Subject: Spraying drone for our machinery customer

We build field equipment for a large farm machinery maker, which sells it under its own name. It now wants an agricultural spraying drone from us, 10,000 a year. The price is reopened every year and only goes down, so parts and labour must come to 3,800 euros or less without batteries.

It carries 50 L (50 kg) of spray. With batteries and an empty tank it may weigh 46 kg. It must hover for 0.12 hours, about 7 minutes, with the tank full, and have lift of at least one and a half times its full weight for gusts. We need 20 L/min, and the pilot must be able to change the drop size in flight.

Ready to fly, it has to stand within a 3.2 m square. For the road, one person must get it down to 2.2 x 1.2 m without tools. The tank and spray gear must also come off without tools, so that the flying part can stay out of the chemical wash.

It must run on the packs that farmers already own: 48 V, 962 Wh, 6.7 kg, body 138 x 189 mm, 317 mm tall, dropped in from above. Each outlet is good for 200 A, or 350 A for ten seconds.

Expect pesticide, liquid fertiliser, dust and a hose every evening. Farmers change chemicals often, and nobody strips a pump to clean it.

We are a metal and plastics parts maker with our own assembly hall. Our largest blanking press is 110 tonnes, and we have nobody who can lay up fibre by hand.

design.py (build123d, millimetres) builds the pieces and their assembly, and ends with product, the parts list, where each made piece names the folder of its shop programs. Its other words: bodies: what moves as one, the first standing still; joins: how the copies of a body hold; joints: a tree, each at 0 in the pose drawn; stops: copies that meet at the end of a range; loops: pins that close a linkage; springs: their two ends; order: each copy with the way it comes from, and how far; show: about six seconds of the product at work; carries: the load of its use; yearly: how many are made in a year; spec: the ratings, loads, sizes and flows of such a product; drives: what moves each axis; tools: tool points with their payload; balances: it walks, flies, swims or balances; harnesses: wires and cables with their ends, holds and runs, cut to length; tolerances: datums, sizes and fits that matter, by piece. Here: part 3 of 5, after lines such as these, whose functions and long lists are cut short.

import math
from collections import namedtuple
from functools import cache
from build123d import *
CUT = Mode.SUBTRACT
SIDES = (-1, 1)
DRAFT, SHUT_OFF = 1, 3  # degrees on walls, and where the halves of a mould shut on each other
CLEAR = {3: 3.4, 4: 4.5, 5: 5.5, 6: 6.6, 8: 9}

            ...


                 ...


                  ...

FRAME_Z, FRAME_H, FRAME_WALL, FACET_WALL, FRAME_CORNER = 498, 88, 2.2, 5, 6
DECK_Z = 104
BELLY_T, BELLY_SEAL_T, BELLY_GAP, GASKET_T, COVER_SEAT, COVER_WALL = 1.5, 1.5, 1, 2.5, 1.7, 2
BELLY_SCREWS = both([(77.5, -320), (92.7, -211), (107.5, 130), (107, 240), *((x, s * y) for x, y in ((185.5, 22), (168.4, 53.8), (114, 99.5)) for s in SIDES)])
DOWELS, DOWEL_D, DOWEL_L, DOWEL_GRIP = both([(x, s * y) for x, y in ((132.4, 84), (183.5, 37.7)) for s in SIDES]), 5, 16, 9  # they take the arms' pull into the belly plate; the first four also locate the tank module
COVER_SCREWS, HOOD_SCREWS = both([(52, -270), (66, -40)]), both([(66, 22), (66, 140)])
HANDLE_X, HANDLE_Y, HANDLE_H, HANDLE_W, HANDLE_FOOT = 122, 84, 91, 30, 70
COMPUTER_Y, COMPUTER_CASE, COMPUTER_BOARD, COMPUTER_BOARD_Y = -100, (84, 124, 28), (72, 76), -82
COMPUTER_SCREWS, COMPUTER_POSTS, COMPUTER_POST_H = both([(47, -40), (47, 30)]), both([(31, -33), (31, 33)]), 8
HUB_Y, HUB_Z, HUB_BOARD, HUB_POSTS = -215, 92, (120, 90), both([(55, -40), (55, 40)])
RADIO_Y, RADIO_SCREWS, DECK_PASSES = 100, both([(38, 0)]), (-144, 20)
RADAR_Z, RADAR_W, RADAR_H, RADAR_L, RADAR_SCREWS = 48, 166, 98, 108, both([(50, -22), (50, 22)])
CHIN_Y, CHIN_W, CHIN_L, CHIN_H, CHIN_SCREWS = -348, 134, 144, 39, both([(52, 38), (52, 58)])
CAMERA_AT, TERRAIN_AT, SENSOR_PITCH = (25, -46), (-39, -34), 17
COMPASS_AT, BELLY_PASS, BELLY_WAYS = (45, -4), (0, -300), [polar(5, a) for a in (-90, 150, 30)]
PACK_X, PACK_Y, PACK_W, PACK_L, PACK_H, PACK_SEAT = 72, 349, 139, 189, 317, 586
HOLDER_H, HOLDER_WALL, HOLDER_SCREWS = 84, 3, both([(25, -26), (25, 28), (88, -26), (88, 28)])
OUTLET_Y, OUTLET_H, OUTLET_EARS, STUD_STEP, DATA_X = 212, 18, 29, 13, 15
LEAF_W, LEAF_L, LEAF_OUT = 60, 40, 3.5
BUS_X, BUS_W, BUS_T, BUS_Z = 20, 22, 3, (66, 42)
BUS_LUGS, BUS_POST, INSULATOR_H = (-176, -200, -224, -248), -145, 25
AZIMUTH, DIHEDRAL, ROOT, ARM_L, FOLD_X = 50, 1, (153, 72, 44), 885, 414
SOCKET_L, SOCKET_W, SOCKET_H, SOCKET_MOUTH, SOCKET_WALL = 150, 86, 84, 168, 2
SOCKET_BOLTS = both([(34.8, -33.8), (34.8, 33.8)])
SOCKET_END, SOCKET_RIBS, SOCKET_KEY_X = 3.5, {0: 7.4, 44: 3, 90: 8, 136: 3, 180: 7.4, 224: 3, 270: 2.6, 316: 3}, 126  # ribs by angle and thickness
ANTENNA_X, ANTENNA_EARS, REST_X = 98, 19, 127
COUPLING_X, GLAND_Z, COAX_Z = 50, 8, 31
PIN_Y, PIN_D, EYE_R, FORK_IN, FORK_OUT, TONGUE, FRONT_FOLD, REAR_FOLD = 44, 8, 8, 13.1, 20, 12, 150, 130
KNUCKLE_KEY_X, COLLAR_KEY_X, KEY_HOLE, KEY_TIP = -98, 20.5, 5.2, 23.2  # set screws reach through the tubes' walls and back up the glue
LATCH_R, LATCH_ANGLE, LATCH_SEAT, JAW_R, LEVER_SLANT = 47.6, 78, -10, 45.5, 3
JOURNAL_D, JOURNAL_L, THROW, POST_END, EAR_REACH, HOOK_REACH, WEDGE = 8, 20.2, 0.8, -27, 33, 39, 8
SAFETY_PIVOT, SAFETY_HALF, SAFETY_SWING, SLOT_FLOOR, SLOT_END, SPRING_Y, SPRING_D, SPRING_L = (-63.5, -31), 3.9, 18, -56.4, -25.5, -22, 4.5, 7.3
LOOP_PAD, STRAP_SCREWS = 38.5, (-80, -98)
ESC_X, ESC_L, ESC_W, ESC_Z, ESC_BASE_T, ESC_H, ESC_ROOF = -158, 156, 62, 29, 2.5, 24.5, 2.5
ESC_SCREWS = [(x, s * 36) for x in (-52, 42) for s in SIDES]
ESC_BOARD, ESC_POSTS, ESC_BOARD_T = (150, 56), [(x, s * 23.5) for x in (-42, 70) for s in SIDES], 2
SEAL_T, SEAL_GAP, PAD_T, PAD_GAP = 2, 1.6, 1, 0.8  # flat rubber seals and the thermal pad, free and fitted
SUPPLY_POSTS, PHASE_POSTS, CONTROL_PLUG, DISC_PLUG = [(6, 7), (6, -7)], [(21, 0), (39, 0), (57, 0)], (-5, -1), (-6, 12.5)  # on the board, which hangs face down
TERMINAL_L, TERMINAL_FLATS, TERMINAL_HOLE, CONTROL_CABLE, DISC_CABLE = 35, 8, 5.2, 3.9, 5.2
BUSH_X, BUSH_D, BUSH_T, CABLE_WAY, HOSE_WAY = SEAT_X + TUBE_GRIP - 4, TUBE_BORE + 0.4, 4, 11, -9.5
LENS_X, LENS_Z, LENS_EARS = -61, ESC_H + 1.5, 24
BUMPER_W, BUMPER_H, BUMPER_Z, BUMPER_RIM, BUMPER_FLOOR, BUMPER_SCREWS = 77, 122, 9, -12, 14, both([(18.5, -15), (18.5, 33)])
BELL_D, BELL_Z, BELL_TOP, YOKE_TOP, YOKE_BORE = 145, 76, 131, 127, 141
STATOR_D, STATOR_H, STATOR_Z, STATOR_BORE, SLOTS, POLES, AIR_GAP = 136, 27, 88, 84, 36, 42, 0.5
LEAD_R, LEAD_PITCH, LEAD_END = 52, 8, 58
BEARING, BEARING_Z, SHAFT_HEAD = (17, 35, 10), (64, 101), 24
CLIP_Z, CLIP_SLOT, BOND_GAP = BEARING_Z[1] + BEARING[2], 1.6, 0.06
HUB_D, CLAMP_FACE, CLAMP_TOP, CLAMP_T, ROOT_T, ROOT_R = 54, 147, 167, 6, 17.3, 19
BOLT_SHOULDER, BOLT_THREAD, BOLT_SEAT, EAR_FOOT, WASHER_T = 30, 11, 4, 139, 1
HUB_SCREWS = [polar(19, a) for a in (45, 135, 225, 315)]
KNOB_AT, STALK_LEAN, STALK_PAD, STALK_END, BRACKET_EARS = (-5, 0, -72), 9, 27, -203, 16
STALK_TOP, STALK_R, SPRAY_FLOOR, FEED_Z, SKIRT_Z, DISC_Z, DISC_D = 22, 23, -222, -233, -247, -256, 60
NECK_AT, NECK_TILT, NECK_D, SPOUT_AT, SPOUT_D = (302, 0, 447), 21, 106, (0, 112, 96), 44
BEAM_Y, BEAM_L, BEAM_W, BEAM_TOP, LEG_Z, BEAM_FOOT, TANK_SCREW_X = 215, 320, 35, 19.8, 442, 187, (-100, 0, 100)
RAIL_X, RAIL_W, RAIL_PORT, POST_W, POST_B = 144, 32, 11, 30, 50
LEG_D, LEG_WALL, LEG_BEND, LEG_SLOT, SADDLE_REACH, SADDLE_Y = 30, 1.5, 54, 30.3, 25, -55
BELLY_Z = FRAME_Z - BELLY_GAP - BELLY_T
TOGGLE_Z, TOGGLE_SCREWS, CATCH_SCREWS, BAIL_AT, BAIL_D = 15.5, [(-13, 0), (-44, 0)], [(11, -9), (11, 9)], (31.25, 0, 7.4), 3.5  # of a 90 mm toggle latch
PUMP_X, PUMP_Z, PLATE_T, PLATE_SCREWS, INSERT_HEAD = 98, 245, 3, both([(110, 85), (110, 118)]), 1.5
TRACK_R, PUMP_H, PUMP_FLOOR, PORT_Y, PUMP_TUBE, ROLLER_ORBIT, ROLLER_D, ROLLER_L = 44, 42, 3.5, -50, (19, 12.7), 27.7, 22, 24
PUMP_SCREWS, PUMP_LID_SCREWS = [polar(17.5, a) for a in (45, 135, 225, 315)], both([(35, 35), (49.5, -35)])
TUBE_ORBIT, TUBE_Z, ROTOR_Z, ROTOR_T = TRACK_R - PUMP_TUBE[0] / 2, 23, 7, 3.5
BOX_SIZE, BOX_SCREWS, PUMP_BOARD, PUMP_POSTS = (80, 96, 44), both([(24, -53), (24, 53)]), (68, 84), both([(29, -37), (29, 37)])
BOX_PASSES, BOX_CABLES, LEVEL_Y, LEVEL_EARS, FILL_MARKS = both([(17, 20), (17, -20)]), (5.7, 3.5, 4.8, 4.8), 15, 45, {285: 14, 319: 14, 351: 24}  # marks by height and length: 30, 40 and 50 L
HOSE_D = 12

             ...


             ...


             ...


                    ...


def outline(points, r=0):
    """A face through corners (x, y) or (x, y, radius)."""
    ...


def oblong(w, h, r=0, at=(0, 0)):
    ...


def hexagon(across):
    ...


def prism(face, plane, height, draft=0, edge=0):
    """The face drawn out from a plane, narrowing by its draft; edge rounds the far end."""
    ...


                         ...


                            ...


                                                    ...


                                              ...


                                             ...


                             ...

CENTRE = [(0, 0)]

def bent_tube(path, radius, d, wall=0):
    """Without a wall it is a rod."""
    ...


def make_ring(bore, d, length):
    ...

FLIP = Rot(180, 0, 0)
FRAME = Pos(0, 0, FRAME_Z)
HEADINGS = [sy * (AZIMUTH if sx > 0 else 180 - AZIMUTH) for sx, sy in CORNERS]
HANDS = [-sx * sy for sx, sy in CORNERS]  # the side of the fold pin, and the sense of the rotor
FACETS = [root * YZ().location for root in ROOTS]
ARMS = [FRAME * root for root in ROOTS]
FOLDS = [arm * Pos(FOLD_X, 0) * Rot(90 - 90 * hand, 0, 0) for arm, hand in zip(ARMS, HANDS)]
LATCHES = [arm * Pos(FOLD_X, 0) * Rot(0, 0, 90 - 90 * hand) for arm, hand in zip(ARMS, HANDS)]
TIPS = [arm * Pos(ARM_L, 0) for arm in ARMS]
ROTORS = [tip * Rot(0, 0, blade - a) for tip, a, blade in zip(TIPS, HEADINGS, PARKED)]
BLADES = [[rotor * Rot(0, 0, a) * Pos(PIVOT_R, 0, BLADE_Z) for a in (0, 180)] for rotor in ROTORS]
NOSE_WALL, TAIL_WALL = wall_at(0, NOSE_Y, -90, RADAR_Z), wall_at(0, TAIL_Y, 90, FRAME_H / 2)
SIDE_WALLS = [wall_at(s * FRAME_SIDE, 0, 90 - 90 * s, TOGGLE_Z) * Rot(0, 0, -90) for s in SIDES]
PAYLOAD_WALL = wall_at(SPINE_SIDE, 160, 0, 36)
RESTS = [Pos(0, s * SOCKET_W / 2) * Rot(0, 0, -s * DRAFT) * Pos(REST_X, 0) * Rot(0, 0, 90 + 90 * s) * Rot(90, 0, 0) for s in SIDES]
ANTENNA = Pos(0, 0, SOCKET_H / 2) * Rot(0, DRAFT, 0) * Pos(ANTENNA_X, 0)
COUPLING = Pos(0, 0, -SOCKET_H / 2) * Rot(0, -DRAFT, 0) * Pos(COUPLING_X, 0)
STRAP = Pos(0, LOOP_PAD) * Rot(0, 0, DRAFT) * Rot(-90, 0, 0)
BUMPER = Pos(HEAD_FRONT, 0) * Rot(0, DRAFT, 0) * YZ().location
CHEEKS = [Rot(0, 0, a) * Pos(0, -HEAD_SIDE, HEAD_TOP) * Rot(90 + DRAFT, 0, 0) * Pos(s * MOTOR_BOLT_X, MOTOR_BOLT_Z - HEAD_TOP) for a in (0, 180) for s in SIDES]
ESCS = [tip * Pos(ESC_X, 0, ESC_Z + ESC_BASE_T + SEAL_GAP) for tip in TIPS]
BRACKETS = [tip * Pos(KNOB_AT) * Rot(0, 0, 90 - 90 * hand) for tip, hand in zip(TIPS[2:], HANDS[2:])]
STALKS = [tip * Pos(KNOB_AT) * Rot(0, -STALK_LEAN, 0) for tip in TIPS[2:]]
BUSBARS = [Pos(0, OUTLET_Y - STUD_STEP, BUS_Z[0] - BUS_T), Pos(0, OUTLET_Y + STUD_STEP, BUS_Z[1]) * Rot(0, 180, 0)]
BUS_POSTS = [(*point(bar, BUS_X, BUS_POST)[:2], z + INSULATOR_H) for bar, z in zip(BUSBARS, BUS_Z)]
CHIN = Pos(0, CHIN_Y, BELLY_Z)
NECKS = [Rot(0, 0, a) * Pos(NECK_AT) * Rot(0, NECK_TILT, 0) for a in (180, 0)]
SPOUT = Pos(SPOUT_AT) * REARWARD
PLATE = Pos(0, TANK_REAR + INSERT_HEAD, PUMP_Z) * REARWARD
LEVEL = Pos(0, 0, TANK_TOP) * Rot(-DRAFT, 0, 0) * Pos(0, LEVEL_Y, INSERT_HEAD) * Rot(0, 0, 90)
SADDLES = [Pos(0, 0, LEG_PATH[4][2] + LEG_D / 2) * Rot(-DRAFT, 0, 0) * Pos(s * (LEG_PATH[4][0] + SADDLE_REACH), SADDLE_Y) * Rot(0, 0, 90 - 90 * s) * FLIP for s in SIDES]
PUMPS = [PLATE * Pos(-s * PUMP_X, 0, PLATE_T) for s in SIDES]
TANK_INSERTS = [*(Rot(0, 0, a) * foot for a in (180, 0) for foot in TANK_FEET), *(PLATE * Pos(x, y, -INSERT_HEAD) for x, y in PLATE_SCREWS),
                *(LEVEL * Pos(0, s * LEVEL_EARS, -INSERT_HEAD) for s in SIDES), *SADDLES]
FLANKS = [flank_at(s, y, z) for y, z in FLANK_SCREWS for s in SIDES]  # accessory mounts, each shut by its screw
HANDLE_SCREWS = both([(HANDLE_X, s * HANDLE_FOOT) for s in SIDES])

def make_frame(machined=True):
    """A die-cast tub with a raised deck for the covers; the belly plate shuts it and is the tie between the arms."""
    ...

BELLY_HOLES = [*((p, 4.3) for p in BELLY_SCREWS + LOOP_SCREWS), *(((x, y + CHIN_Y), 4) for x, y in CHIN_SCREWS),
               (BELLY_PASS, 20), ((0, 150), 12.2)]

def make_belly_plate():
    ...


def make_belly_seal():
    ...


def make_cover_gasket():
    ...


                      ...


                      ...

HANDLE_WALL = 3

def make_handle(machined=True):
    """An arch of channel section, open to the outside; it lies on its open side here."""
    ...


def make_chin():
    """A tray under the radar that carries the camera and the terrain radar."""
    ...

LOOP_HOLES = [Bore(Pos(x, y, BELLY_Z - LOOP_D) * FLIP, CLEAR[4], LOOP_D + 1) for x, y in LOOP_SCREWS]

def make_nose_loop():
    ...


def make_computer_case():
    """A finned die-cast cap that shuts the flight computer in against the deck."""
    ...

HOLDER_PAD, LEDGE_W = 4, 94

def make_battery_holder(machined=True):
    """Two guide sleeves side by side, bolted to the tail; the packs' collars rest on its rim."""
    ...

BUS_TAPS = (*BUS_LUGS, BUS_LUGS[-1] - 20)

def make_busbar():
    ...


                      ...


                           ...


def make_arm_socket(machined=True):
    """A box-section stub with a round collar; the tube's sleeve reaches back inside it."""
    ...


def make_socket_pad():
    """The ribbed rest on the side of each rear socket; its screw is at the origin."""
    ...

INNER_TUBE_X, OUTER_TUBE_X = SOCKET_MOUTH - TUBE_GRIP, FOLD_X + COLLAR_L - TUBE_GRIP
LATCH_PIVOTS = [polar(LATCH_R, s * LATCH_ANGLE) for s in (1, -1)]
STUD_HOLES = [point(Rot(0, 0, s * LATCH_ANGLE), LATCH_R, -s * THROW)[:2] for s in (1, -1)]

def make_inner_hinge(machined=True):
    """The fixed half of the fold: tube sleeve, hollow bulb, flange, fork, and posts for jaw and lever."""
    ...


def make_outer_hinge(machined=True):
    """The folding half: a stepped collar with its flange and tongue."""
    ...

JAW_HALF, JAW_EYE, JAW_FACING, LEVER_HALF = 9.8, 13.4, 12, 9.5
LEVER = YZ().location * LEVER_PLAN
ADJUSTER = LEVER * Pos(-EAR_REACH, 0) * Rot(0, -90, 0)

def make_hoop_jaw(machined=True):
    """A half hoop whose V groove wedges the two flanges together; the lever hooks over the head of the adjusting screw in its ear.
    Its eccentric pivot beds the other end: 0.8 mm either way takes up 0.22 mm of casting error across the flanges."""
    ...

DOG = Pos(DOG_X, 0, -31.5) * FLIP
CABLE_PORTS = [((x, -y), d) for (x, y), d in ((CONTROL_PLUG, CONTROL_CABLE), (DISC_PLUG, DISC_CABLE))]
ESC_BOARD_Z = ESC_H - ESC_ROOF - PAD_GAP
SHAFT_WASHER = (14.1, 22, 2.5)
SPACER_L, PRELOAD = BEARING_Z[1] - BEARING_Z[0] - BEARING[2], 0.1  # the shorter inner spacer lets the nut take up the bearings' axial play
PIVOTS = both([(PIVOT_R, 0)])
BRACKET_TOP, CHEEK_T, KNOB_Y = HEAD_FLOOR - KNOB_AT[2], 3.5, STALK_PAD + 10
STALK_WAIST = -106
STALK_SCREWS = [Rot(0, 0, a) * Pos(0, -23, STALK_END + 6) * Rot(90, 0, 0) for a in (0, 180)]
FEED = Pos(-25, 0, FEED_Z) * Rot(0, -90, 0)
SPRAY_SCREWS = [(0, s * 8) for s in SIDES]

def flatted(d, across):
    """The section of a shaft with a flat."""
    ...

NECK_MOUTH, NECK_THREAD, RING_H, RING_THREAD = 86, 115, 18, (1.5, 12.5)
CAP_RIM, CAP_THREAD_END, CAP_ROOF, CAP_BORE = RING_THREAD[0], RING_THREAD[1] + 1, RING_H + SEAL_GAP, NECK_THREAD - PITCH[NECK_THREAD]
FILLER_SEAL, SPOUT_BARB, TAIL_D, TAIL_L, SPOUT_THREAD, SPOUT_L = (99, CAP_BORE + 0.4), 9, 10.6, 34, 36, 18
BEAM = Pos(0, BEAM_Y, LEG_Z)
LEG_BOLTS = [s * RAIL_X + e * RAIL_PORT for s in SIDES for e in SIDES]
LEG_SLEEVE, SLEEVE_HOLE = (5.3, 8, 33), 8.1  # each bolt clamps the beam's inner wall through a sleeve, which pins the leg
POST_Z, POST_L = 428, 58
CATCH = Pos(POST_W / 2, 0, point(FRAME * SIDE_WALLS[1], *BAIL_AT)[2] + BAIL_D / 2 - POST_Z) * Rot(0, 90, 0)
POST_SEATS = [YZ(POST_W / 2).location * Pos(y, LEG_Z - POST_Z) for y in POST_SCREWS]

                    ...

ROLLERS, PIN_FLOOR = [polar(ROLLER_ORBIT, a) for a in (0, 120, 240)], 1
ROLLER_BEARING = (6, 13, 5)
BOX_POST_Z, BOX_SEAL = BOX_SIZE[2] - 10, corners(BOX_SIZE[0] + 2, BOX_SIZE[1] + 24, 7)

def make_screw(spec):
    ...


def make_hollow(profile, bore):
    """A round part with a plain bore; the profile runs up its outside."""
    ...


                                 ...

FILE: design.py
def make_buffer(): return make_hollow([(3, -7), (3, 0), (12.5, 0), (11, 35, 2)], 0)  # the belly squeezes it by 1.3


def make_belly_grommet():
    with BuildPart() as grommet:
        add(make_grommet(BELLY_T, 10, 0))
        holes(XY(2), BELLY_WAYS, CONTROL_CABLE, -6)
    return grommet.part


def make_strainer():
    """A soft pick-up hose that hangs down into the sump."""
    reach = -SPOUT_AT[1] - SPOUT_L
    with BuildPart() as pickup:
        turned([(11, SEAL_T), (11, -14), (7.5, -20), (9, -20), (12, -14.5), (12, 0), (17, 0), (17, SEAL_T)])
        add(bent_tube([(0, 0, -20), (0, 0, reach), (0, -29, reach)], 27, 18, 1.5))
        turned([(7.5, 0), (9, 0), (11, 3), (11, 12), (10, 12), (10, 3.5)], Pos(0, -29, reach) * Rot(90, 0, 0))
    return pickup.part


def make_neck_ring():
    r, (low, high) = NECK_THREAD / 2, RING_THREAD
    with BuildPart() as ring:
        turned([(46.5, 0), (r - low, 0), (r, low), (r, high), (r - 2.5, high), (r - 2.5, RING_H), (r - 5.5, RING_H), (r - 5.5, 2.5), (46.5, 2.5)])
    return ring.part


def make_leg_saddle():
    """A one-eared pipe clip; z = 0 is the face of its ear."""
    r, centre = LEG_D / 2 + 0.15, (-SADDLE_REACH, LEG_D / 2 - INSERT_HEAD - SADDLE_Y * tan(DRAFT))
    with BuildPart() as clip:
        bosses(XZ(8), [centre], 2 * r + 3, 16)
        pocket([oblong(20, 60, 0, (centre[0] - 15, 15)), oblong(60, 20, 0, (centre[0], centre[1] - 10))], XZ(8), 16)
        pad([oblong(1.5, centre[1], 0, (centre[0] + r + 0.75, centre[1] / 2)), oblong(18, 1.5, 0, (0, 0.75))], XZ(8), 16)
        holes(XZ(8), [centre], 2 * r, 16)
        holes(XY(), CENTRE, CLEAR[6], 2)
    return clip.part


def make_tank_insert():
    with BuildPart() as insert:
        turned([(0, -14), (4.5, -14), (4.5, 0), (6.5, 0), (6.5, INSERT_HEAD), (3, INSERT_HEAD), (3, -12.5), (0, -12.5)])
    return insert.part


def make_gland():
    with BuildPart() as gland:
        turned([(0, -5), (12.5, -5), (12.5, 6), (13.5, 6), (13.5, 20, 4), (0, 20)])
        pad(hexagon(29), XY(), 4)
        pad(hexagon(29), XY(7), 8)
        holes(XY(-5), CENTRE, 17, 25)
        add(Pos(0, 0, 11) * make_ring(13, 18, 8))
    return gland.part


FUSE_L = 38


def make_tap_fuse():
    """A blade fuse in a holder whose tongue is bolted to the busbar; its lead leaves along +x."""
    with BuildPart() as fuse:
        pad(oblong(20, 11, 2, (4.5, 0)), XY(), 1)
        pad(oblong(FUSE_L - 12, 14, 2, (FUSE_L / 2 + 6, 0)), XY(), 12, edge=1.5)
        holes(XY(), CENTRE, 5.3, 1)
    return fuse.part


def make_insulator():
    with BuildPart() as post:
        pad(hexagon(15), XY(), -INSULATOR_H)
        bosses(XY(), CENTRE, 4, 7)
        holes(XY(-INSULATOR_H), CENTRE, 5, 9)
    return post.part


def make_standoff():
    with BuildPart() as post:
        bosses(XY(), CENTRE, 7.5, COMPUTER_POST_H)
        bosses(XY(), CENTRE, 3, -6)
        holes(XY(COMPUTER_POST_H), CENTRE, 3, -4)
    return post.part


# ---------------------------------------------------------------- bought: units

YOKE_R, SHOE_R = 48, STATOR_D / 2 - 1.6
TEETH = [Rot(0, 0, 360 * k / SLOTS) for k in range(SLOTS)]


def make_stator():
    step = 360 / SLOTS
    tooth = [(YOKE_R, -2.8), (SHOE_R, -2), (STATOR_D / 2, -4), (STATOR_D / 2, 4), (SHOE_R, 2), (YOKE_R, 2.8)]
    with BuildPart() as stack:
        pad(outline([polar(r, a + k * step) for k in range(SLOTS) for r, a in tooth]), XY(STATOR_Z), STATOR_H)
        holes(XY(STATOR_Z), CENTRE, STATOR_BORE, STATOR_H)
    return stack.part


def make_winding():
    """The 36 coil heads on one face of the stack, with their link ring."""
    with BuildPart() as heads:
        coil = prism(outline(mirrored([(4.1, 0), (4.1, 5, 3.5)])), YZ(YOKE_R + 1), SHOE_R - YOKE_R - 1.5)
        add([make_ring(2 * YOKE_R - 3, 2 * YOKE_R + 3, 1.4), *(tooth * coil for tooth in TEETH)])
    return heads.part


def make_lead_outs():
    """The three sleeved ends of the winding, which reach down through a vent of the base."""
    with BuildPart() as leads:
        pad(oblong(8, 2 * LEAD_PITCH + 8, 3.9, (-LEAD_R, 0)), XY(STATOR_Z - 5), -4)
        bosses(XY(STATOR_Z - 5), [(-LEAD_R, k * LEAD_PITCH) for k in (-1, 0, 1)], 7.6, LEAD_END - STATOR_Z + 5)
    return leads.part


def make_magnet_ring():
    r, face, step = BELL_D / 2, STATOR_D / 2 + AIR_GAP + 0.15, 360 / POLES
    with BuildPart() as ring:
        turned([(YOKE_BORE / 2, BELL_Z), (r, BELL_Z), (r, BELL_Z + 7), (r - 0.6, BELL_Z + 7.6), (r, BELL_Z + 8.2), (r, YOKE_TOP), (YOKE_BORE / 2, YOKE_TOP)])
        pad([outline([polar(at, a + k * step) for at, a in ((face, -3.6), (r - 1, -3.6), (r - 1, 3.6), (face, 3.6))]) for k in range(POLES)], XY(STATOR_Z), STATOR_H)
    return ring.part


def make_battery():
    """A cased pack with a collar, a plug nose and a handle; z = 0 is the collar's underside."""
    nose, top = OUTLET_Y - PACK_Y, 52
    with BuildPart() as pack:
        pad(oblong(PACK_W - 1, PACK_L, 12), XY(), top - PACK_H, edge=8)
        pad(oblong(PACK_W + 2, PACK_L + 19, 12), XY(), 30, edge=5)
        pad(oblong(76, 70, 10, (0, nose + 11)), XY(OUTLET_H), 20, edge=5)
        pad(outline([(-58, 29), (-46, top), (46, top), (58, 29), (45, 29), (39, top - 9), (-39, top - 9), (-45, 29)], 2), YZ(-12), 24)
        pocket([oblong(20, 4, 0, (0, nose + s * STUD_STEP)) for s in SIDES], XY(OUTLET_H), 15)
        pocket([oblong(7, 4, 0, (x, PACK_L / 2)) for x in range(-48, 49, 16)], XY(-130), -115)  # cooling flutes
        holes(XY(OUTLET_H), [(DATA_X, nose + 3 * s) for s in SIDES], 2, 9)
        holes(XY(30), [(40, 70)], 14, -1)
    return pack.part


def make_battery_catch():
    """A leaf spring on the pack's back: the holder's ledge presses it flat on the way in, and a thumb to free it."""
    back, top = PACK_L / 2, -HOLDER_H - 0.2
    foot = top - LEAF_L
    with BuildPart() as leaf:
        pad(outline([(back, foot), (back + 0.5, foot), (back + 0.5, foot + 8), (back + LEAF_OUT, top), (back + LEAF_OUT - 0.5, top), (back, foot + 8)]), YZ(-LEAF_W / 2), LEAF_W)
    return leaf.part


def make_battery_socket():
    """Two blades and two data pins above, two tapped studs below; plus is the front one."""
    with BuildPart() as socket:
        pad(oblong(42, 48, 5), XY(), OUTLET_H, edge=2)
        pad(oblong(2 * OUTLET_EARS + 11, 14, 5), XY(), 4)
        holes(XY(), both([(OUTLET_EARS, 0)]), CLEAR[4], 4)
        bosses(XY(OUTLET_H), [(DATA_X, 3 * s) for s in SIDES], 2, 8)
        for s, z in zip(SIDES, BUS_Z):
            pad(oblong(20, 4, 0, (0, s * STUD_STEP)), XY(OUTLET_H), 14)
            bosses(XY(), [(0, s * STUD_STEP)], 16, -8)
            bosses(XY(), [(0, s * STUD_STEP)], 11, z - FRAME_H)
            holes(XY(z - FRAME_H), [(0, s * STUD_STEP)], 6, 12)
    return socket.part


def make_radar():
    """z points forward from the face that is bolted to the nose."""
    def drum(less=0):
        half = RADAR_H / 2 - less
        return outline([(-half, 20 + less, 22 - less), (half, 20 + less, 22 - less), (half, RADAR_L - less, 44 - less), (-half, RADAR_L - less, 44 - less)])
    with BuildPart() as radar:
        for s in SIDES:
            pad(drum(), YZ(), s * RADAR_W / 2, edge=5)
            add(prism(drum(-1), YZ(s * 74), s) - prism(drum(0.8), YZ(s * 74), s), mode=CUT)  # the seam of the end cap
            pad(oblong(72, 62, 28, (0, 62)), YZ(s * RADAR_W / 2), s * 2.5, 30)
        pad(oblong(156, 84, 10), XY(), 30)
        holes(XY(), RADAR_SCREWS, 4, 10)
    return radar.part


def make_camera():
    """z = 0 is its top; the lens and four lamps look toward -y."""
    with BuildPart() as camera:
        pad(oblong(76, 46, 7, (0, -23)), XZ(20), 48, edge=2.5)
        pocket([oblong(26, 32, 3, (0, -20)), *(oblong(17, 34, 3, (s * 25, -20)) for s in SIDES)], XZ(-28), -1.5)
        holes(XY(), both([(SENSOR_PITCH, 0)]), 3, -8)
    return camera.part


def make_camera_glass():
    with BuildPart() as glass:
        turned([(0, 0), (9, 0), (9, 3.5, 3), (0, 3.5)])
    return glass.part


def make_camera_lamp():
    with BuildPart() as lamp:
        turned([(0, 0), (4.5, 0), (4.5, 2.5, 2), (0, 2.5)])
    return lamp.part


def make_terrain_radar():
    with BuildPart() as radar:
        pad(outline([(-30, 0), (-28, -8, 3), (50, -22, 3), (54, 0)]), YZ(-24), 48)
        bosses(XY(-10), [(0, 14)], 22, -12, 10)
        holes(XY(), both([(SENSOR_PITCH, 0)]), 3, -8)
    return radar.part


def make_antenna():
    with BuildPart() as antenna:
        turned([(0, 0), (14.5, 0), (14, 50, 3), (0, 50)])
        pad(oblong(14, 2 * ANTENNA_EARS + 10, 6), XY(), 5)
        holes(XY(), [(0, s * ANTENNA_EARS) for s in SIDES], CLEAR[4], 5)
    return antenna.part


def make_radio():
    with BuildPart() as radio:
        pad(oblong(62, 84, 5), XY(), 20, edge=2)
        pad(oblong(88, 13, 5), XY(), 3)
        pocket([oblong(3, 70, 0, (x, 0)) for x in range(-21, 22, 7)], XY(20), -2)
        holes(XY(), RADIO_SCREWS, CLEAR[4], 3)
    return radio.part


def make_compass():
    with BuildPart() as compass:
        pad(oblong(24, 24, 3), XY(), 10, edge=1.5)
    return compass.part


def make_level_sensor():
    with BuildPart() as sensor:
        pad(oblong(22, 2 * LEVEL_EARS + 18, 8), XY(), 3)
        pad(oblong(20, 70, 4), XY(3), 9, edge=2)
        holes(XY(), [(0, s * LEVEL_EARS) for s in SIDES], CLEAR[6], 3)
    return sensor.part


def make_payload_socket():
    with BuildPart() as socket:
        turned([(0, -14), (8, -14), (8, 0), (10, 0), (10, 3), (7.5, 3), (7.5, 12), (6, 12), (6, 3), (0, 3)])
    return socket.part


def make_payload_plug():
    with BuildPart() as plug:
        turned([(0, 4), (6, 4), (6, 12), (8, 12), (8, 22), (6.5, 22), (6.5, 38, 4), (0, 38)])
        bosses(YZ(), [(0, 30)], 11, 28, 3)
    return plug.part


def make_elbow(stem, high, reach, bore=7):
    """An angled hose fitting: the stem's profile along z, and at that height a tail along +x."""
    with BuildPart() as elbow:
        turned([(0, stem[0][1]), *stem, (7, high + 7, 4), (0, high + 7)])
        bosses(YZ(), [(0, high)], HOSE_D, reach)
        bosses(YZ(reach - 11), [(0, high)], HOSE_D + 4, 11)  # union nut
        holes(XY(stem[0][1]), CENTRE, bore, high + 3 - stem[0][1])
        holes(YZ(), [(0, high)], 7.6, reach)
    return elbow.part


COUPLING_TAIL, PLUG_TAIL, FEED_TAIL, PORT_TAIL, INLET_TAIL = (30, 0, 31), (28, 0, 12), (26, 0, 10), (30, 0, 18), 26
PORT_STEM = [(6, -16), (6.85, -10), (PUMP_TUBE[1] / 2, -10), (PUMP_TUBE[1] / 2, -2.2), (9, -2.2), (9, -0.2), (6.9, -0.2), (6.9, 3.7), (9, 3.7), (9, 6), (7, 6)]


def make_coupling(): return make_elbow([(8, -16), (8, SOCKET_WALL), (12, SOCKET_WALL), (12, 5), (7, 5)], COUPLING_TAIL[2], COUPLING_TAIL[0], 10)
def make_coupling_plug(): return make_elbow([(5, -12), (5, 0), (9.5, 0), (9.5, 4), (7, 4)], PLUG_TAIL[2], PLUG_TAIL[0])
def make_feed_elbow(): return make_elbow([(5, -8), (5, 0), (7, 0)], FEED_TAIL[2], FEED_TAIL[0])
def make_outlet_elbow(): return make_elbow(PORT_STEM, PORT_TAIL[2], PORT_TAIL[0])
def make_inlet_tail(): return make_hollow([*PORT_STEM, (7, INLET_TAIL - 11), (8, INLET_TAIL - 11), (8, INLET_TAIL)], 7.6)


CLIP_REACH = (LEG_D + HOSE_D) / 2 + 2.5


def make_hose_clip():
    """Two open jaws back to back: one for the leg, one for the hose."""
    with BuildPart() as clip:
        bosses(XY(), CENTRE, LEG_D + 3, 14)
        bosses(XY(), [(CLIP_REACH, 0)], HOSE_D + 3, 14)
        punch([((0, 0), LEG_D), ((CLIP_REACH, 0), HOSE_D)], 14)
        pocket([oblong(20, 22, 0, (-LEG_D / 2, 0)), oblong(10, 5, 0, (CLIP_REACH + HOSE_D / 2, 0))], XY(), 14)
    return clip.part


def make_ear_clip(bore, wall):
    with BuildPart() as clip:
        bosses(XY(), CENTRE, bore + 2 * wall, 6)
        pad(oblong(4, 5, 1, (bore / 2 + wall + 0.6, 0)), XY(), 6)
        holes(XY(), CENTRE, bore, 6)
    return clip.part


def make_pump_tube():
    end, (d, bore) = PORT_Y + 2.2, PUMP_TUBE
    with BuildPart() as tube:
        with BuildLine() as path:
            Line((-TUBE_ORBIT, end), (-TUBE_ORBIT, 0))
            ThreePointArc((-TUBE_ORBIT, 0), (0, TUBE_ORBIT), (TUBE_ORBIT, 0))
            Line((TUBE_ORBIT, 0), (TUBE_ORBIT, end))
        with BuildSketch(Plane(origin=(-TUBE_ORBIT, end, 0), z_dir=(0, 1, 0))):
            Circle(d / 2)
            Circle(bore / 2, mode=CUT)
        sweep(path=path.line)
    return tube.part


PUMP_MOTOR_L, SPRAY_MOTOR_L = 86, 46


def make_pump_motor():
    with BuildPart() as motor:
        turned([(0, -PUMP_MOTOR_L), (20.5, -PUMP_MOTOR_L, 3), (20.5, -36), (21, -36), (21, 0), (10, 0), (10, 2), (4.05, 2), (4.05, -12), (0, -12)])
        holes(XY(), PUMP_SCREWS, 4, -9)
    return motor.part


def make_flatted_shaft(d, across, inside, plain, length):
    with BuildPart() as shaft:
        bosses(XY(-inside), CENTRE, d, inside + plain)
        pad(flatted(d, across), XY(plain), length - plain)
        turned([(d / 2, length - d / 8), (d / 2, length), (0.375 * d, length)], mode=CUT)
    return shaft.part


def make_pump_shaft(): return make_flatted_shaft(8, 7, 12, PLATE_T + ROTOR_Z, 40)


def make_spray_motor():
    with BuildPart() as motor:
        turned([(2.55, 10), (2.55, -2), (3.9, -2), (3.9, 0), (16, 0), (16, SPRAY_MOTOR_L, 2), (0, SPRAY_MOTOR_L), (0, 10)])
        holes(XY(), SPRAY_SCREWS, 3, 7)
    return motor.part


SPRAY_SHAFT_L = SPRAY_FLOOR - DISC_Z - 4


def make_spray_shaft():
    with BuildPart() as shaft:
        add(make_flatted_shaft(5, 4.5, 10, SPRAY_SHAFT_L - 8, SPRAY_SHAFT_L))
        holes(XY(SPRAY_SHAFT_L), CENTRE, 3, -8)
    return shaft.part


# ---------------------------------------------------------------- bought: module latch and circlip

TOGGLE_LATCH_L = 90  # length shut, from the lever's tail to the bail's end
TOGGLE_LATCH_W = 30  # width over the bail
TOGGLE_LATCH_T = 1.5  # sheet thickness
TOGGLE_LATCH_XB = BAIL_AT[0] + BAIL_D / 2  # bail's outer end, from the lever's pivot
TOGGLE_LATCH_BAIL_T = BAIL_D  # bail's section, across; the wire's diameter
TOGGLE_LATCH_BAIL_H = BAIL_D  # bail's section, upright; the same as BAIL_T for a wire
TOGGLE_LATCH_ZP = 10  # lever's pivot above the base's back
TOGGLE_LATCH_ZB = BAIL_AT[2]  # middle of the bail above the base's back
TOGGLE_LATCH_RP = 8  # lever's height above its pivot
TOGGLE_LATCH_E = 8  # bail's pivot behind the lever's pivot
TOGGLE_LATCH_PIN = 4  # rivet diameter
TOGGLE_LATCH_BL = 51  # base's tail, from the lever's pivot
TOGGLE_NUT_H = 4  # clinch nuts in the base

def make_toggle_latch_base():
    lever = TOGGLE_LATCH_W - 2 * max(TOGGLE_LATCH_BAIL_T, TOGGLE_LATCH_BAIL_H / 1.4) - 2  # width over the lever
    wide = lever - 2 * TOGGLE_LATCH_T - 0.3
    ear = TOGGLE_LATCH_RP - TOGGLE_LATCH_T - 0.3
    with BuildPart() as base:
        with Locations(((ear - TOGGLE_LATCH_BL) / 2, 0, TOGGLE_LATCH_T / 2)):
            Box(TOGGLE_LATCH_BL + ear, wide, TOGGLE_LATCH_T)
        fillet(base.edges().filter_by(Axis.Z).group_by(Axis.X)[0], wide / 3)
        with BuildSketch(Plane.XZ):  # two ears, bent up, carry the pivot
            with Locations((0, TOGGLE_LATCH_ZP)):
                Circle(ear)
            with Locations((0, TOGGLE_LATCH_ZP / 2)):
                Rectangle(2 * ear, TOGGLE_LATCH_ZP)
        extrude(amount=wide / 2, both=True)
        with Locations((0, 0, TOGGLE_LATCH_T + 50)):
            Box(3 * ear, wide - 2 * TOGGLE_LATCH_T, 100, mode=Mode.SUBTRACT)
        bosses(XY(), TOGGLE_SCREWS, 7.5, TOGGLE_NUT_H)
        holes(XY(), TOGGLE_SCREWS, 4, TOGGLE_NUT_H)
        with Locations(Location((0, 0, TOGGLE_LATCH_ZP), (90, 0, 0))):
            Cylinder(TOGGLE_LATCH_PIN / 2, lever + 1.4)  # the rivet
        for side in (-1, 1):
            with Locations(Location((0, side * (lever / 2 + 0.4), TOGGLE_LATCH_ZP), (90, 0, 0))):
                Cylinder(TOGGLE_LATCH_PIN * 0.8, 0.6)
    return base.part


def make_toggle_latch_lever():
    wire = max(TOGGLE_LATCH_BAIL_T, TOGGLE_LATCH_BAIL_H / 1.4)
    wide = TOGGLE_LATCH_W - 2 * wire - 2
    top = TOGGLE_LATCH_ZP + TOGGLE_LATCH_RP
    tail = TOGGLE_LATCH_XB - TOGGLE_LATCH_L
    with BuildPart() as lever:
        with BuildSketch(Plane.XZ):  # the flanges, deep at the pivots
            with Locations((0, TOGGLE_LATCH_ZP)):
                Circle(TOGGLE_LATCH_RP)
            with Locations((-TOGGLE_LATCH_E, TOGGLE_LATCH_ZB)):
                Circle(wire / 2 + TOGGLE_LATCH_T)
            with Locations((0.72 * tail, top - TOGGLE_LATCH_T)):
                Circle(TOGGLE_LATCH_T)
            make_hull()
        extrude(amount=wide / 2, both=True)
        with Locations((tail / 2, 0, top - TOGGLE_LATCH_T - 50)):
            Box(4 * TOGGLE_LATCH_L, wide - 2 * TOGGLE_LATCH_T, 100, mode=Mode.SUBTRACT)
        with Locations((50, 0, top)):
            Box(100, wide - 2 * TOGGLE_LATCH_T, 4 * TOGGLE_LATCH_T, mode=Mode.SUBTRACT)
        with BuildSketch(Plane.XZ):  # the finger tab, bent up a little
            Polygon((0.7 * tail, top - TOGGLE_LATCH_T), (0.85 * tail, top - TOGGLE_LATCH_T), (tail, top + TOGGLE_LATCH_T), (tail, top + 2 * TOGGLE_LATCH_T), (0.85 * tail, top), (0.7 * tail, top), align=None)
        extrude(amount=wide / 2, both=True)
        fillet(lever.edges().filter_by(Axis.Z).group_by(Axis.X)[0], wide / 7)
        with Locations(Location((0, 0, TOGGLE_LATCH_ZP), (90, 0, 0))):
            Cylinder(TOGGLE_LATCH_PIN / 2 + 0.05, 2 * wide, mode=Mode.SUBTRACT)
        with Locations(Location((-TOGGLE_LATCH_E, 0, TOGGLE_LATCH_ZB), (90, 0, 0))):
            Cylinder(wire / 2 + 0.05, 2 * wide, mode=Mode.SUBTRACT)
    return lever.part


def make_toggle_latch_bail():
    wire = max(TOGGLE_LATCH_BAIL_T, TOGGLE_LATCH_BAIL_H / 1.4)
    y = (TOGGLE_LATCH_W - TOGGLE_LATCH_BAIL_T) / 2
    back = -TOGGLE_LATCH_E - wire / 2
    with BuildPart() as bail:
        with BuildLine():
            path = FilletPolyline((back, -y, TOGGLE_LATCH_ZB), (TOGGLE_LATCH_XB - TOGGLE_LATCH_BAIL_T / 2, -y, TOGGLE_LATCH_ZB), (TOGGLE_LATCH_XB - TOGGLE_LATCH_BAIL_T / 2, y, TOGGLE_LATCH_ZB), (back, y, TOGGLE_LATCH_ZB), radius=1.3 * wire)
        with BuildSketch(Plane((back, -y, TOGGLE_LATCH_ZB), x_dir=(0, 1, 0), z_dir=(1, 0, 0))):
            if TOGGLE_LATCH_BAIL_T == TOGGLE_LATCH_BAIL_H:
                Circle(TOGGLE_LATCH_BAIL_T / 2)
            else:
                Rectangle(TOGGLE_LATCH_BAIL_T, TOGGLE_LATCH_BAIL_H)
        sweep(path=path)
        for side in (-1, 1):  # the ends turn in, through the lever's flanges
            with Locations(Location((-TOGGLE_LATCH_E, side * (TOGGLE_LATCH_W / 2 - wire - 1 - TOGGLE_LATCH_T + y) / 2, TOGGLE_LATCH_ZB), (90, 0, 0))):
                Cylinder(wire / 2, y - (TOGGLE_LATCH_W / 2 - wire - 1 - TOGGLE_LATCH_T))
    return bail.part


CATCH_W = 30  # width
CATCH_T = 2  # sheet thickness
CATCH_LONG = 19  # length over all
CATCH_HOOK = 15.5  # hook's width; goes inside the bail
CATCH_ZB = 7.7  # middle of the bail above the back
CATCH_BAR = BAIL_D  # wire that the hook takes
CATCH_THROAT = 6  # depth of the hook


def make_catch_plate():
    """A joggled hook: the bail runs in its throat, and passes over the screws' heads."""
    sheet, gap = CATCH_T, CATCH_BAR + 0.2
    rear, floor = CATCH_LONG - sheet, CATCH_ZB - gap / 2
    bend, mouth = gap / 2, CATCH_THROAT
    with BuildPart() as plate:
        pad(oblong(rear - mouth + sheet, CATCH_W, 1.5 * sheet, ((rear + mouth - sheet) / 2, 0)), XY(), sheet)
        pad(outline([(mouth, 0), (mouth, floor, sheet), (0, floor, bend), (0, floor + gap, bend), (mouth, floor + gap), (mouth, floor + gap + sheet), (-sheet, floor + gap + sheet, bend + sheet),
                     (-sheet, floor - sheet, bend + sheet), (mouth - sheet, floor - sheet), (mouth - sheet, 0)]), XZ(CATCH_HOOK / 2), CATCH_HOOK)
        holes(XY(), CATCH_SCREWS, CLEAR[4], sheet)
    return plate.part


INTERNAL_CIRCLIP_T = 1.5  # ring thickness
INTERNAL_CIRCLIP_LUG = 5.4  # height of the lugs, across the ring
INTERNAL_CIRCLIP_B = 3.4  # ring's width opposite the gap
INTERNAL_CIRCLIP_HOLE = 2.5  # plier holes
INTERNAL_CIRCLIP_GROOVE = 37  # groove diameter
INTERNAL_CIRCLIP_GAP = 6.8  # gap between the lugs, fitted


def make_internal_circlip_ring():
    outer = INTERNAL_CIRCLIP_GROOVE / 2  # it presses on the groove's floor
    reach, across = outer - INTERNAL_CIRCLIP_LUG + INTERNAL_CIRCLIP_HOLE, INTERNAL_CIRCLIP_GAP / 2 + INTERNAL_CIRCLIP_HOLE  # a plier hole from the middle of the ring, and of the gap
    turn = math.asin(across / reach)
    with BuildPart() as ring:
        with BuildSketch() as flat:
            Circle(outer + INTERNAL_CIRCLIP_B)
            with Locations((0, -0.2 * INTERNAL_CIRCLIP_B)):
                Circle(outer - 0.8 * INTERNAL_CIRCLIP_B, mode=Mode.SUBTRACT)  # off centre: the ring thins towards its lugs
            with Locations(Location((0, 0, 0), (0, 0, math.degrees(turn)))):
                with Locations((-INTERNAL_CIRCLIP_GAP / 4, -outer)):
                    Rectangle(2 * INTERNAL_CIRCLIP_HOLE + INTERNAL_CIRCLIP_GAP / 2, 2 * INTERNAL_CIRCLIP_LUG)
            mirror(about=Plane.YZ)
            Circle(outer, mode=Mode.INTERSECT)
            Rectangle(INTERNAL_CIRCLIP_GAP, 2 * outer, align=(Align.CENTER, Align.MAX), mode=Mode.SUBTRACT)
            fillet(flat.vertices(), 0.2 * INTERNAL_CIRCLIP_B)
            with Locations(*[(side * across, -reach * math.cos(turn)) for side in (-1, 1)]):
                Circle(INTERNAL_CIRCLIP_HOLE / 2, mode=Mode.SUBTRACT)  # for the pliers
        extrude(amount=INTERNAL_CIRCLIP_T)
    return ring.part


# ---------------------------------------------------------------- copies

def each(frames, *places):
    return [frame * place for frame in frames for place in places]


def spots(points, z=0, turn=Location()):
    return [Pos(x, y, z) * turn for x, y in points]


DECK_TOP, COVERS, BELLY = FRAME * Pos(0, 0, DECK_Z), FRAME * Pos(0, 0, DECK_Z + COVER_SEAT), Pos(0, 0, BELLY_Z)
HUB, COMPUTER, RADIO = FRAME * Pos(0, HUB_Y, HUB_Z) * Rot(0, 180, 0), DECK_TOP * Pos(0, COMPUTER_BOARD_Y, COMPUTER_POST_H), DECK_TOP * Pos(0, RADIO_Y)
CAMERA, TERRAIN = (CHIN * Pos(*at, -CHIN_H) for at in (CAMERA_AT, TERRAIN_AT))
OUTLETS = [FRAME * Pos(s * PACK_X, OUTLET_Y, FRAME_H) for s in SIDES]
BARS = each([FRAME], *BUSBARS)
UNDER_BARS = [FLIP, Pos(0, 0, BUS_T)]
TAP_FUSE = BARS[0] * Pos(BUS_X, BUS_TAPS[-1]) * FLIP
GLANDS = each([FRAME], *(facet * Pos(0, GLAND_Z, -FACET_WALL) * FLIP for facet in FACETS))
PINS = [arm * Pos(FOLD_X, hand * PIN_Y) for arm, hand in zip(ARMS, HANDS)]
LATCH_PINS = [YZ(LATCH_SEAT).location * Pos(p) * Rot(0, 0, s * (LATCH_ANGLE - 90)) for p, s in zip(LATCH_PIVOTS, (1, -1))]
LEVERS = [latch * Pos(hand * (LATCH_SEAT + LEVER_HALF), 0) * LEVER for latch, hand in zip(LATCHES, HANDS)]
SAFETY_SPRINGS = each(LEVERS, Pos(SLOT_FLOOR, SPRING_Y) * Rot(0, -90, 0))
BUMPERS = each(TIPS, BUMPER)
ESC_BOARDS = each(ESCS, Pos(0, 0, ESC_BOARD_Z) * FLIP)
TERMINAL_POSTS = each(ESC_BOARDS, *spots(SUPPLY_POSTS + PHASE_POSTS, ESC_BOARD_T))
COUPLINGS = each(ARMS[2:], COUPLING)
PLUGS = [coupling * Pos(0, 0, -16) * Rot(0, 0, 90 - a) * FLIP for coupling, a in zip(COUPLINGS, HEADINGS[2:])]
STALK_BODIES = [stalk * Rot(0, 0, 90 - 90 * hand) for stalk, hand in zip(STALKS, HANDS[2:])]
KNOBS = each(BRACKETS, Pos(0, KNOB_Y) * Rot(-90, 0, 35))
BEAMS = [Rot(0, 0, a) * BEAM for a in (180, 0)]
RAILS = [Pos(s * RAIL_X, 0, LEG_Z) * Rot(0, 0, 90 * s) for s in SIDES]
POSTS = [Rot(0, 0, a) * Pos(RAIL_X + (RAIL_W + POST_W) / 2, 0, POST_Z) for a in (180, 0)]
TOGGLES, CATCHES = each([FRAME], *SIDE_WALLS), each(POSTS, CATCH)
PORTS = [[pump * Pos(e * s * TUBE_ORBIT, PORT_Y, TUBE_Z) * Rot(90, 0, 90) for pump, s in zip(PUMPS, SIDES)] for e in (1, -1)]
PUMP_BOARD_AT = PLATE * Pos(0, 0, PLATE_T + SEAL_GAP + BOX_POST_Z) * Rot(0, 180, 0)
PAYLOAD, DRAIN = FRAME * PAYLOAD_WALL, SPOUT * Pos(0, 0, SPOUT_L)
REAR_LEGS = [[Vector(p) for p in leg_path(s)[-3:-1]] for s in SIDES]
HOSE_CLIPS = [Plane(foot + (top - foot) * 0.6, x_dir=(top - foot).cross(Vector(1, 0, 0)), z_dir=top - foot).location for foot, top in REAR_LEGS]
HOSE_CLIPS += each(STALKS, Pos(0, 0, STALK_WAIST - 4) * Rot(0, 0, 180))
PACKS, COMPASS = [Pos(s * PACK_X, PACK_Y, PACK_SEAT) for s in SIDES], CHIN * Pos(*COMPASS_AT, 2.2 - CHIN_H)

PLACES = {
    "Frame": [FRAME], "Belly plate": [BELLY], "Belly seal": [BELLY * Pos(0, 0, BELLY_T)],
    "Cover gasket": [DECK_TOP], "Red cover": [COVERS], "Rear hood": [COVERS], "Chin": [CHIN], "Nose loop": [Location()],
    "Handle": [FRAME * Rot(0, 0, a) * Pos(-HANDLE_X - HANDLE_W / 2, 0, FRAME_H) * Rot(0, 0.6, 0) * YZ().location for a in (0, 180)],
    "Computer case": [DECK_TOP * Pos(0, COMPUTER_Y)], "Computer board": [COMPUTER], "Hub board": [HUB], "Battery holder": [FRAME], "Busbar": BARS,
    "Arm socket": ARMS, "Socket pad": [arm * RESTS[hand > 0] for arm, hand in zip(ARMS[2:], HANDS[2:])], "Inner hinge": FOLDS, "Outer hinge": FOLDS, "Hoop jaw": LATCHES,
    "Latch lever": LEVERS, "Safety catch": LEVERS, "Safety spring": SAFETY_SPRINGS, "Strap loop": each(FOLDS[2:], STRAP),
    "Cable bush": each(TIPS, YZ(BUSH_X).location), "Motor seat": TIPS, "Tip bumper": each(BUMPERS, Pos(0, BUMPER_Z)), "Tip cover": each(BUMPERS, Pos(0, BUMPER_Z, BUMPER_FLOOR)),
    "Controller base": each(ESCS, Pos(0, 0, -ESC_BASE_T - SEAL_GAP)), "Controller seal": each(ESCS, Pos(0, 0, -SEAL_GAP)), "Controller case": ESCS, "Controller board": ESC_BOARDS,
    "Thermal pad": each(ESCS, Pos(0, 0, ESC_BOARD_Z)), "Arm light": each(ESCS, Pos(LENS_X, 0, LENS_Z)),
    "Motor base": TIPS, "Bell cap": ROTORS, "Motor shaft": ROTORS,
    "Inner spacer": each(ROTORS, Pos(0, 0, BEARING_Z[1] - SPACER_L)), "Outer spacer": each(TIPS, Pos(0, 0, BEARING_Z[1] - SPACER_L)),
    "Lower clamp": ROTORS, "Upper clamp": ROTORS, "Blade ccw": BLADES[1] + BLADES[2], "Blade cw": BLADES[0] + BLADES[3],
    "Stalk bracket": BRACKETS, "Stalk knob": KNOBS, "Stalk": STALK_BODIES, "Atomiser housing": STALKS, "Spray disc": each(STALKS, Pos(0, 0, DISC_Z)),
    "Tank": [Location()], "Filler cap": NECKS, "Filler seal": each(NECKS, Pos(0, 0, CAP_ROOF - SEAL_T)), "Outlet cap": [DRAIN], "Tail plate": [DRAIN],
    "Cross beam": BEAMS, "Side rail": RAILS, "Latch post": POSTS, "Left leg": [Location()], "Right leg": [Location()],
    "Pump plate": [PLATE], "Pump housing": PUMPS, "Pump lid": each(PUMPS, Pos(0, 0, PUMP_H)),
    "Pump rotor": each(PUMPS, Pos(0, 0, ROTOR_Z), Pos(0, 0, 2 * TUBE_Z - ROTOR_Z) * FLIP), "Pump roller": each(PUMPS, *spots(ROLLERS, TUBE_Z - ROLLER_L / 2)),
    "Pump box": [PLATE * Pos(0, 0, PLATE_T + SEAL_GAP)], "Box seal": [PLATE * Pos(0, 0, PLATE_T)], "Pump board": [PUMP_BOARD_AT],

    "Inner tube": each(ARMS, YZ(INNER_TUBE_X).location), "Outer tube": each(ARMS, YZ(OUTER_TUBE_X).location),
    "Fold pin": each(PINS, Pos(0, 0, -FORK_OUT)), "Fold nut": each(PINS, Pos(0, 0, -FORK_OUT) * FLIP), "Fold bush": each(PINS, Pos(0, 0, TONGUE), Pos(0, 0, -TONGUE) * FLIP),
    "Latch pivot": each(FOLDS, *LATCH_PINS), "Pivot nut": each(FOLDS, *(YZ(POST_END).location * Pos(p) * FLIP for p in STUD_HOLES)), "Safety pin": each(LEVERS, Pos(*SAFETY_PIVOT, -9)),
    "Terminal post": TERMINAL_POSTS, "Blank plug": each(ESCS[:2], Pos(*CABLE_PORTS[1][0], -SEAL_GAP)),
    "Lever O-ring": [fold * LATCH_PINS[hand < 0] * Pos(0, 0, 2 * LEVER_HALF + 0.6) for fold, hand in zip(FOLDS, HANDS)],  # squeezed by a fifth under the pivot's head
    "Stator": TIPS, "Winding": each(TIPS, Pos(0, 0, STATOR_Z) * FLIP, Pos(0, 0, STATOR_Z + STATOR_H)), "Lead outs": TIPS, "Magnet ring": ROTORS,
    "Bearing outer ring": each(TIPS, *(Pos(0, 0, z) for z in BEARING_Z)), "Bearing inner ring": each(ROTORS, *(Pos(0, 0, z) for z in BEARING_Z)),
    "Circlip": each(TIPS, Pos(0, 0, CLIP_Z)), "Shaft washer": each(ROTORS, Pos(0, 0, BEARING_Z[0]) * FLIP), "Shaft nut": each(ROTORS, Pos(0, 0, BEARING_Z[0] - SHAFT_WASHER[2]) * FLIP),
    "Blade bolt": each(ROTORS, *spots(PIVOTS[::-1], CLAMP_TOP + CLAMP_T - BOLT_SHOULDER)), "Blade nut": each(ROTORS, *spots(PIVOTS[::-1], EAR_FOOT, FLIP)),
    "Blade washer": each(sum(BLADES, []), Pos(0, 0, -ROOT_T / 2 - WASHER_T), Pos(0, 0, ROOT_T / 2)), "Spring washer": each(ROTORS, *spots(PIVOTS[::-1], CLAMP_FACE)),
    "Battery": PACKS, "Battery catch": PACKS, "Battery socket": OUTLETS, "Insulator": [FRAME * Pos(p) for p in BUS_POSTS], "Cable gland": GLANDS, "Tap fuse": [TAP_FUSE],
    "Lug nut": [bar * Pos(BUS_X, y) * over for bar, over in zip(BARS, UNDER_BARS[::-1]) for y in BUS_TAPS], "Standoff": each([COMPUTER], *spots(COMPUTER_POSTS, -COMPUTER_POST_H)),
    "Deck grommet": [DECK_TOP * Pos(0, y) for y in DECK_PASSES], "Dowel": each([FRAME], *spots(DOWELS, DOWEL_GRIP, FLIP)), "Vent": [BELLY * Pos(BELLY_HOLES[-1][0])],
    "Belly grommet": [BELLY * Pos(*BELLY_PASS, BELLY_T)], "Coax grommet": [FRAME * facet * Pos(0, COAX_Z) for facet in FACETS[:2]],
    "Radar": [FRAME * NOSE_WALL], "Camera": [CAMERA], "Camera glass": [CAMERA * XZ(-26.5).location * Pos(0, -20)],
    "Camera lamp": each([CAMERA * XZ(-26.5).location], *spots(both([(25, -10), (25, -30)]))),
    "Terrain radar": [TERRAIN], "Antenna": each(ARMS[:2], ANTENNA), "Radio": [RADIO], "Compass": [COMPASS], "Level sensor": [LEVEL], "Neck ring": NECKS, "Leg saddle": each(SADDLES, Pos(0, 0, INSERT_HEAD)),
    "Payload socket": [PAYLOAD], "Payload plug": [PAYLOAD], "Payload nut": [PAYLOAD * Pos(0, 0, -FRAME_WALL) * FLIP],
    "Hose coupling": COUPLINGS, "Coupling nut": each(COUPLINGS, FLIP), "Coupling plug": PLUGS, "Hose clip": HOSE_CLIPS,
    "Stalk insert": each(STALK_BODIES, Pos(0, STALK_PAD) * Rot(-90, 0, 0)), "Housing insert": each(each(STALKS, *STALK_SCREWS), Pos(0, 0, -2.6)), "Feed elbow": each(STALKS, FEED),
    "Spray motor": each(STALKS, Pos(0, 0, SPRAY_FLOOR)), "Spray motor shaft": each(STALKS, Pos(0, 0, SPRAY_FLOOR) * FLIP),
    "Tank insert": TANK_INSERTS, "Breather": each(NECKS, Pos(0, 0, CAP_ROOF + 2.5)), "Spout": [DRAIN], "Strainer": [DRAIN], "Buffer": each(BEAMS, Pos(0, 0, BEAM_TOP)),
    "Leg sleeve": each(BEAMS, *(Pos(x, -LEG_SLOT / 2) * Rot(-90, 0, 0) for x in LEG_BOLTS)),
    "Tail clip": each([DRAIN], *spots(both([(SPOUT_BARB, 0)]), TAIL_L - 8, Rot(0, 0, 90))), "Tube clip": each(PUMPS, *(Pos(s * TUBE_ORBIT, PORT_Y + 9.2, TUBE_Z) * Rot(90, 0, 90) for s in SIDES)),
    "Toggle base": TOGGLES, "Toggle lever": TOGGLES, "Toggle bail": TOGGLES, "Catch plate": CATCHES, "Catch nut": each(CATCHES, *spots(CATCH_SCREWS, -2, FLIP)),
    "Pump motor": each(PUMPS, Pos(0, 0, -PLATE_T)), "Pump motor shaft": each(PUMPS, Pos(0, 0, -PLATE_T)), "Pump tube": each(PUMPS, Pos(0, 0, TUBE_Z)),
    "Inlet tail": PORTS[0], "Outlet elbow": PORTS[1], "Roller pin": each(PUMPS, *spots(ROLLERS, ROTOR_Z + PIN_FLOOR)),
    "Roller bearing": each(each(PUMPS, *spots(ROLLERS, TUBE_Z)), *(turn * Pos(0, 0, ROLLER_L / 2 - ROLLER_BEARING[2]) for turn in (FLIP, Location())))}

SCREWS = {
    "Belly screw": ("ISO7380 M4x10", each([BELLY], *spots(BELLY_SCREWS, 0, FLIP))),
    "Loop screw": ("ISO7380 M4x20", [hole.place for hole in LOOP_HOLES]),
    "Cover screw": ("ISO4762 M4x10", each([COVERS], *spots(COVER_SCREWS + HOOD_SCREWS, COVER_WALL))),
    "Handle screw": ("ISO4762 M6x12", each([FRAME], *spots(HANDLE_SCREWS, FRAME_H + HANDLE_WALL))),
    "Case screw": ("ISO4762 M4x10", each(PLACES["Computer case"], *spots(COMPUTER_SCREWS, 3)) + each([RADIO], *spots(RADIO_SCREWS, 3))),
    "Board screw": ("ISO4762 M3x8", each([HUB], *spots(HUB_POSTS, 1.6))),
    "Computer screw": ("ISO4762 M3x5", each([COMPUTER], *spots(COMPUTER_POSTS, 1.6))),
    "Radar screw": ("ISO4762 M4x10", each(PLACES["Radar"], *spots(RADAR_SCREWS, -FRAME_WALL, FLIP))),
    "Chin screw": ("TAPPING 3.5x13", each([CHIN], *spots(CHIN_SCREWS, BELLY_T))),
    "Sensor screw": ("ISO4762 M3x8", each([CAMERA, TERRAIN], *spots(both([(SENSOR_PITCH, 0)]), 2.2))),
    "Holder screw": ("ISO7380 M5x10", each([FRAME * TAIL_WALL], *spots(HOLDER_SCREWS, HOLDER_PAD))),
    "Battery socket screw": ("ISO4762 M4x10", each(OUTLETS, *spots(both([(OUTLET_EARS, 0)]), 4))),
    "Stud screw": ("ISO4762 M6x12", [bar * Pos(s * PACK_X, 0) * under for bar, under in zip(BARS, UNDER_BARS) for s in SIDES]),
    "Insulator screw": ("ISO4762 M5x10", [bar * Pos(BUS_X, BUS_POST) * under for bar, under in zip(BARS, UNDER_BARS)]),
    "Lug screw": ("ISO4762 M5x8", [bar * Pos(BUS_X, y) * under * Pos(0, 0, 1) for bar, under in zip(BARS, UNDER_BARS) for y in BUS_TAPS]),
    "Catch screw": ("ISO7380 M4x10", each(CATCHES, *spots(CATCH_SCREWS, CATCH_T))),
    "Socket bolt": ("ISO4762 M5x20", each(ARMS, *(YZ(-FACET_WALL).location * Pos(p) * FLIP for p in SOCKET_BOLTS))),
    "Antenna screw": ("ISO4762 M4x10", each(PLACES["Antenna"], *spots([(0, s * ANTENNA_EARS) for s in SIDES], 5))),
    "Strap screw": ("ISO7380 M4x8", each(PLACES["Strap loop"], *spots([(x, 0) for x in STRAP_SCREWS], 3))),
    "Latch screw": ("ISO4762 M4x8", each(LATCHES, ADJUSTER * Pos(0, 0, HOOK_REACH - EAR_REACH - 4))),
    "Key screw": ("ISO4762 M5x8", each(TIPS, DOG)),
    "Socket key": ("ISO4026 M5x16", each(ARMS, Pos(SOCKET_KEY_X, 0, KEY_TIP + 16))),
    "Hinge key": ("ISO4026 M5x8", each(FOLDS, *(Pos(x, 0, KEY_TIP + 8) for x in (KNUCKLE_KEY_X, COLLAR_KEY_X)))),
    "Terminal screw": ("ISO7380 M5x8", each(TERMINAL_POSTS, Pos(0, 0, TERMINAL_L + 1))),
    "Motor bolt": ("ISO7380 M8x12", each(TIPS, *CHEEKS)),
    "Bumper screw": ("ISO7380 M3x20", each(BUMPERS, *spots(BUMPER_SCREWS, BUMPER_FLOOR + 2))),
    "Controller screw": ("ISO4762 M4x16", each(ESCS, *spots(ESC_SCREWS, 4))),
    "Controller board screw": ("ISO4762 M3x6", each(ESC_BOARDS, *spots(ESC_POSTS, ESC_BOARD_T))),
    "Light screw": ("ISO7380 M3x6", each(PLACES["Arm light"], *spots([(0, s * LENS_EARS) for s in SIDES], 2.5))),
    "Hub screw": ("ISO4762 M5x50", each(ROTORS, *spots(HUB_SCREWS, CLAMP_TOP + CLAMP_T))),
    "Bracket screw": ("ISO4762 M5x12", each(BRACKETS, *spots(both([(BRACKET_EARS, 0)]), BRACKET_TOP - 3.6, FLIP))),
    "Knob bolt": ("ISO4017 M6x20", each(KNOBS, Pos(0, 0, 3))),
    "Stalk screw": ("ISO7380 M3x6", each(STALKS, *STALK_SCREWS)),
    "Spray motor screw": ("ISO4762 M3x8", each(STALKS, *spots(SPRAY_SCREWS, SPRAY_FLOOR - 3, FLIP))),
    "Disc screw": ("ISO7380 M3x10", each(STALKS, Pos(0, 0, DISC_Z) * FLIP)),
    "Leg bolt": ("ISO7380 M5x45", each(PLACES["Leg sleeve"], Pos(0, 0, LEG_SLEEVE[2]))),
    "Flank screw": ("ISO7380 M5x6", each([FRAME], *FLANKS)),
    "Pad screw": ("ISO7380 M4x8", each(PLACES["Socket pad"], Pos(0, 0, 3))),
    "Saddle screw": ("ISO7380 M6x12", each(PLACES["Leg saddle"], Pos(0, 0, 1.5))),
    "Toggle screw": ("ISO4762 M4x10", each(TOGGLES, *spots(TOGGLE_SCREWS, -FACET_WALL, FLIP))),
    "Post screw": ("ISO7380 M5x12", each(each(PLACES["Latch post"], *POST_SEATS), Pos(0, 0, 2 - POST_W))),
    "Tank screw": ("ISO7380 M6x12", each(TANK_INSERTS[:6], Pos(0, 0, INSERT_HEAD + 3))),
    "Plate screw": ("ISO7380 M6x12", each([PLATE], *spots(PLATE_SCREWS, PLATE_T))),
    "Level screw": ("ISO7380 M6x12", each(TANK_INSERTS[10:12], Pos(0, 0, INSERT_HEAD + 3))),
    "Pump screw": ("ISO7380 M4x12", each(PUMPS, *spots(PUMP_SCREWS, PUMP_FLOOR))),
    "Pump lid screw": ("TAPPING 2.9x13", each(PUMPS, *spots(PUMP_LID_SCREWS, PUMP_H + 2.5))),
    "Pump board screw": ("TAPPING 2.9x9.5", each([PUMP_BOARD_AT], *spots(PUMP_POSTS, 1.6))),
    "Pump box screw": ("ISO4762 M3x8", each(PLACES["Pump box"], *spots(BOX_SCREWS, 2.5)))}
PLACES.update({name: places for name, (_, places) in SCREWS.items()})


def copies(name, piece):
    return [place * piece for place in PLACES[name]]


def screws(name):
    return copies(name, make_screw(SCREWS[name][0]))


if __name__ == "__main__":
    assembly = Compound(children=[
        *copies("Frame", make_frame()),  # Frame
        *copies("Belly plate", make_belly_plate()),  # Belly plate
        *copies("Belly seal", make_belly_seal()),  # Belly seal
        *copies("Cover gasket", make_cover_gasket()),  # Cover gasket
        *copies("Red cover", make_red_cover()),  # Red cover
        *copies("Rear hood", make_rear_hood()),  # Rear hood
        *copies("Chin", make_chin()),  # Chin
        *copies("Nose loop", make_nose_loop()),  # Nose loop
        *copies("Handle", make_handle()),  # Handle
        *copies("Computer case", make_computer_case()),  # Computer case
        *copies("Computer board", make_computer_board()),  # Computer board
        *copies("Hub board", make_hub_board()),  # Hub board
        *copies("Battery holder", make_battery_holder()),  # Battery holder
        *copies("Busbar", make_busbar()),  # Busbar
        *copies("Arm socket", make_arm_socket()),  # Arm socket
        *copies("Socket pad", make_socket_pad()),  # Socket pad
        *copies("Inner hinge", make_inner_hinge()),  # Inner hinge
        *copies("Outer hinge", make_outer_hinge()),  # Outer hinge
        *copies("Hoop jaw", make_hoop_jaw()),  # Hoop jaw
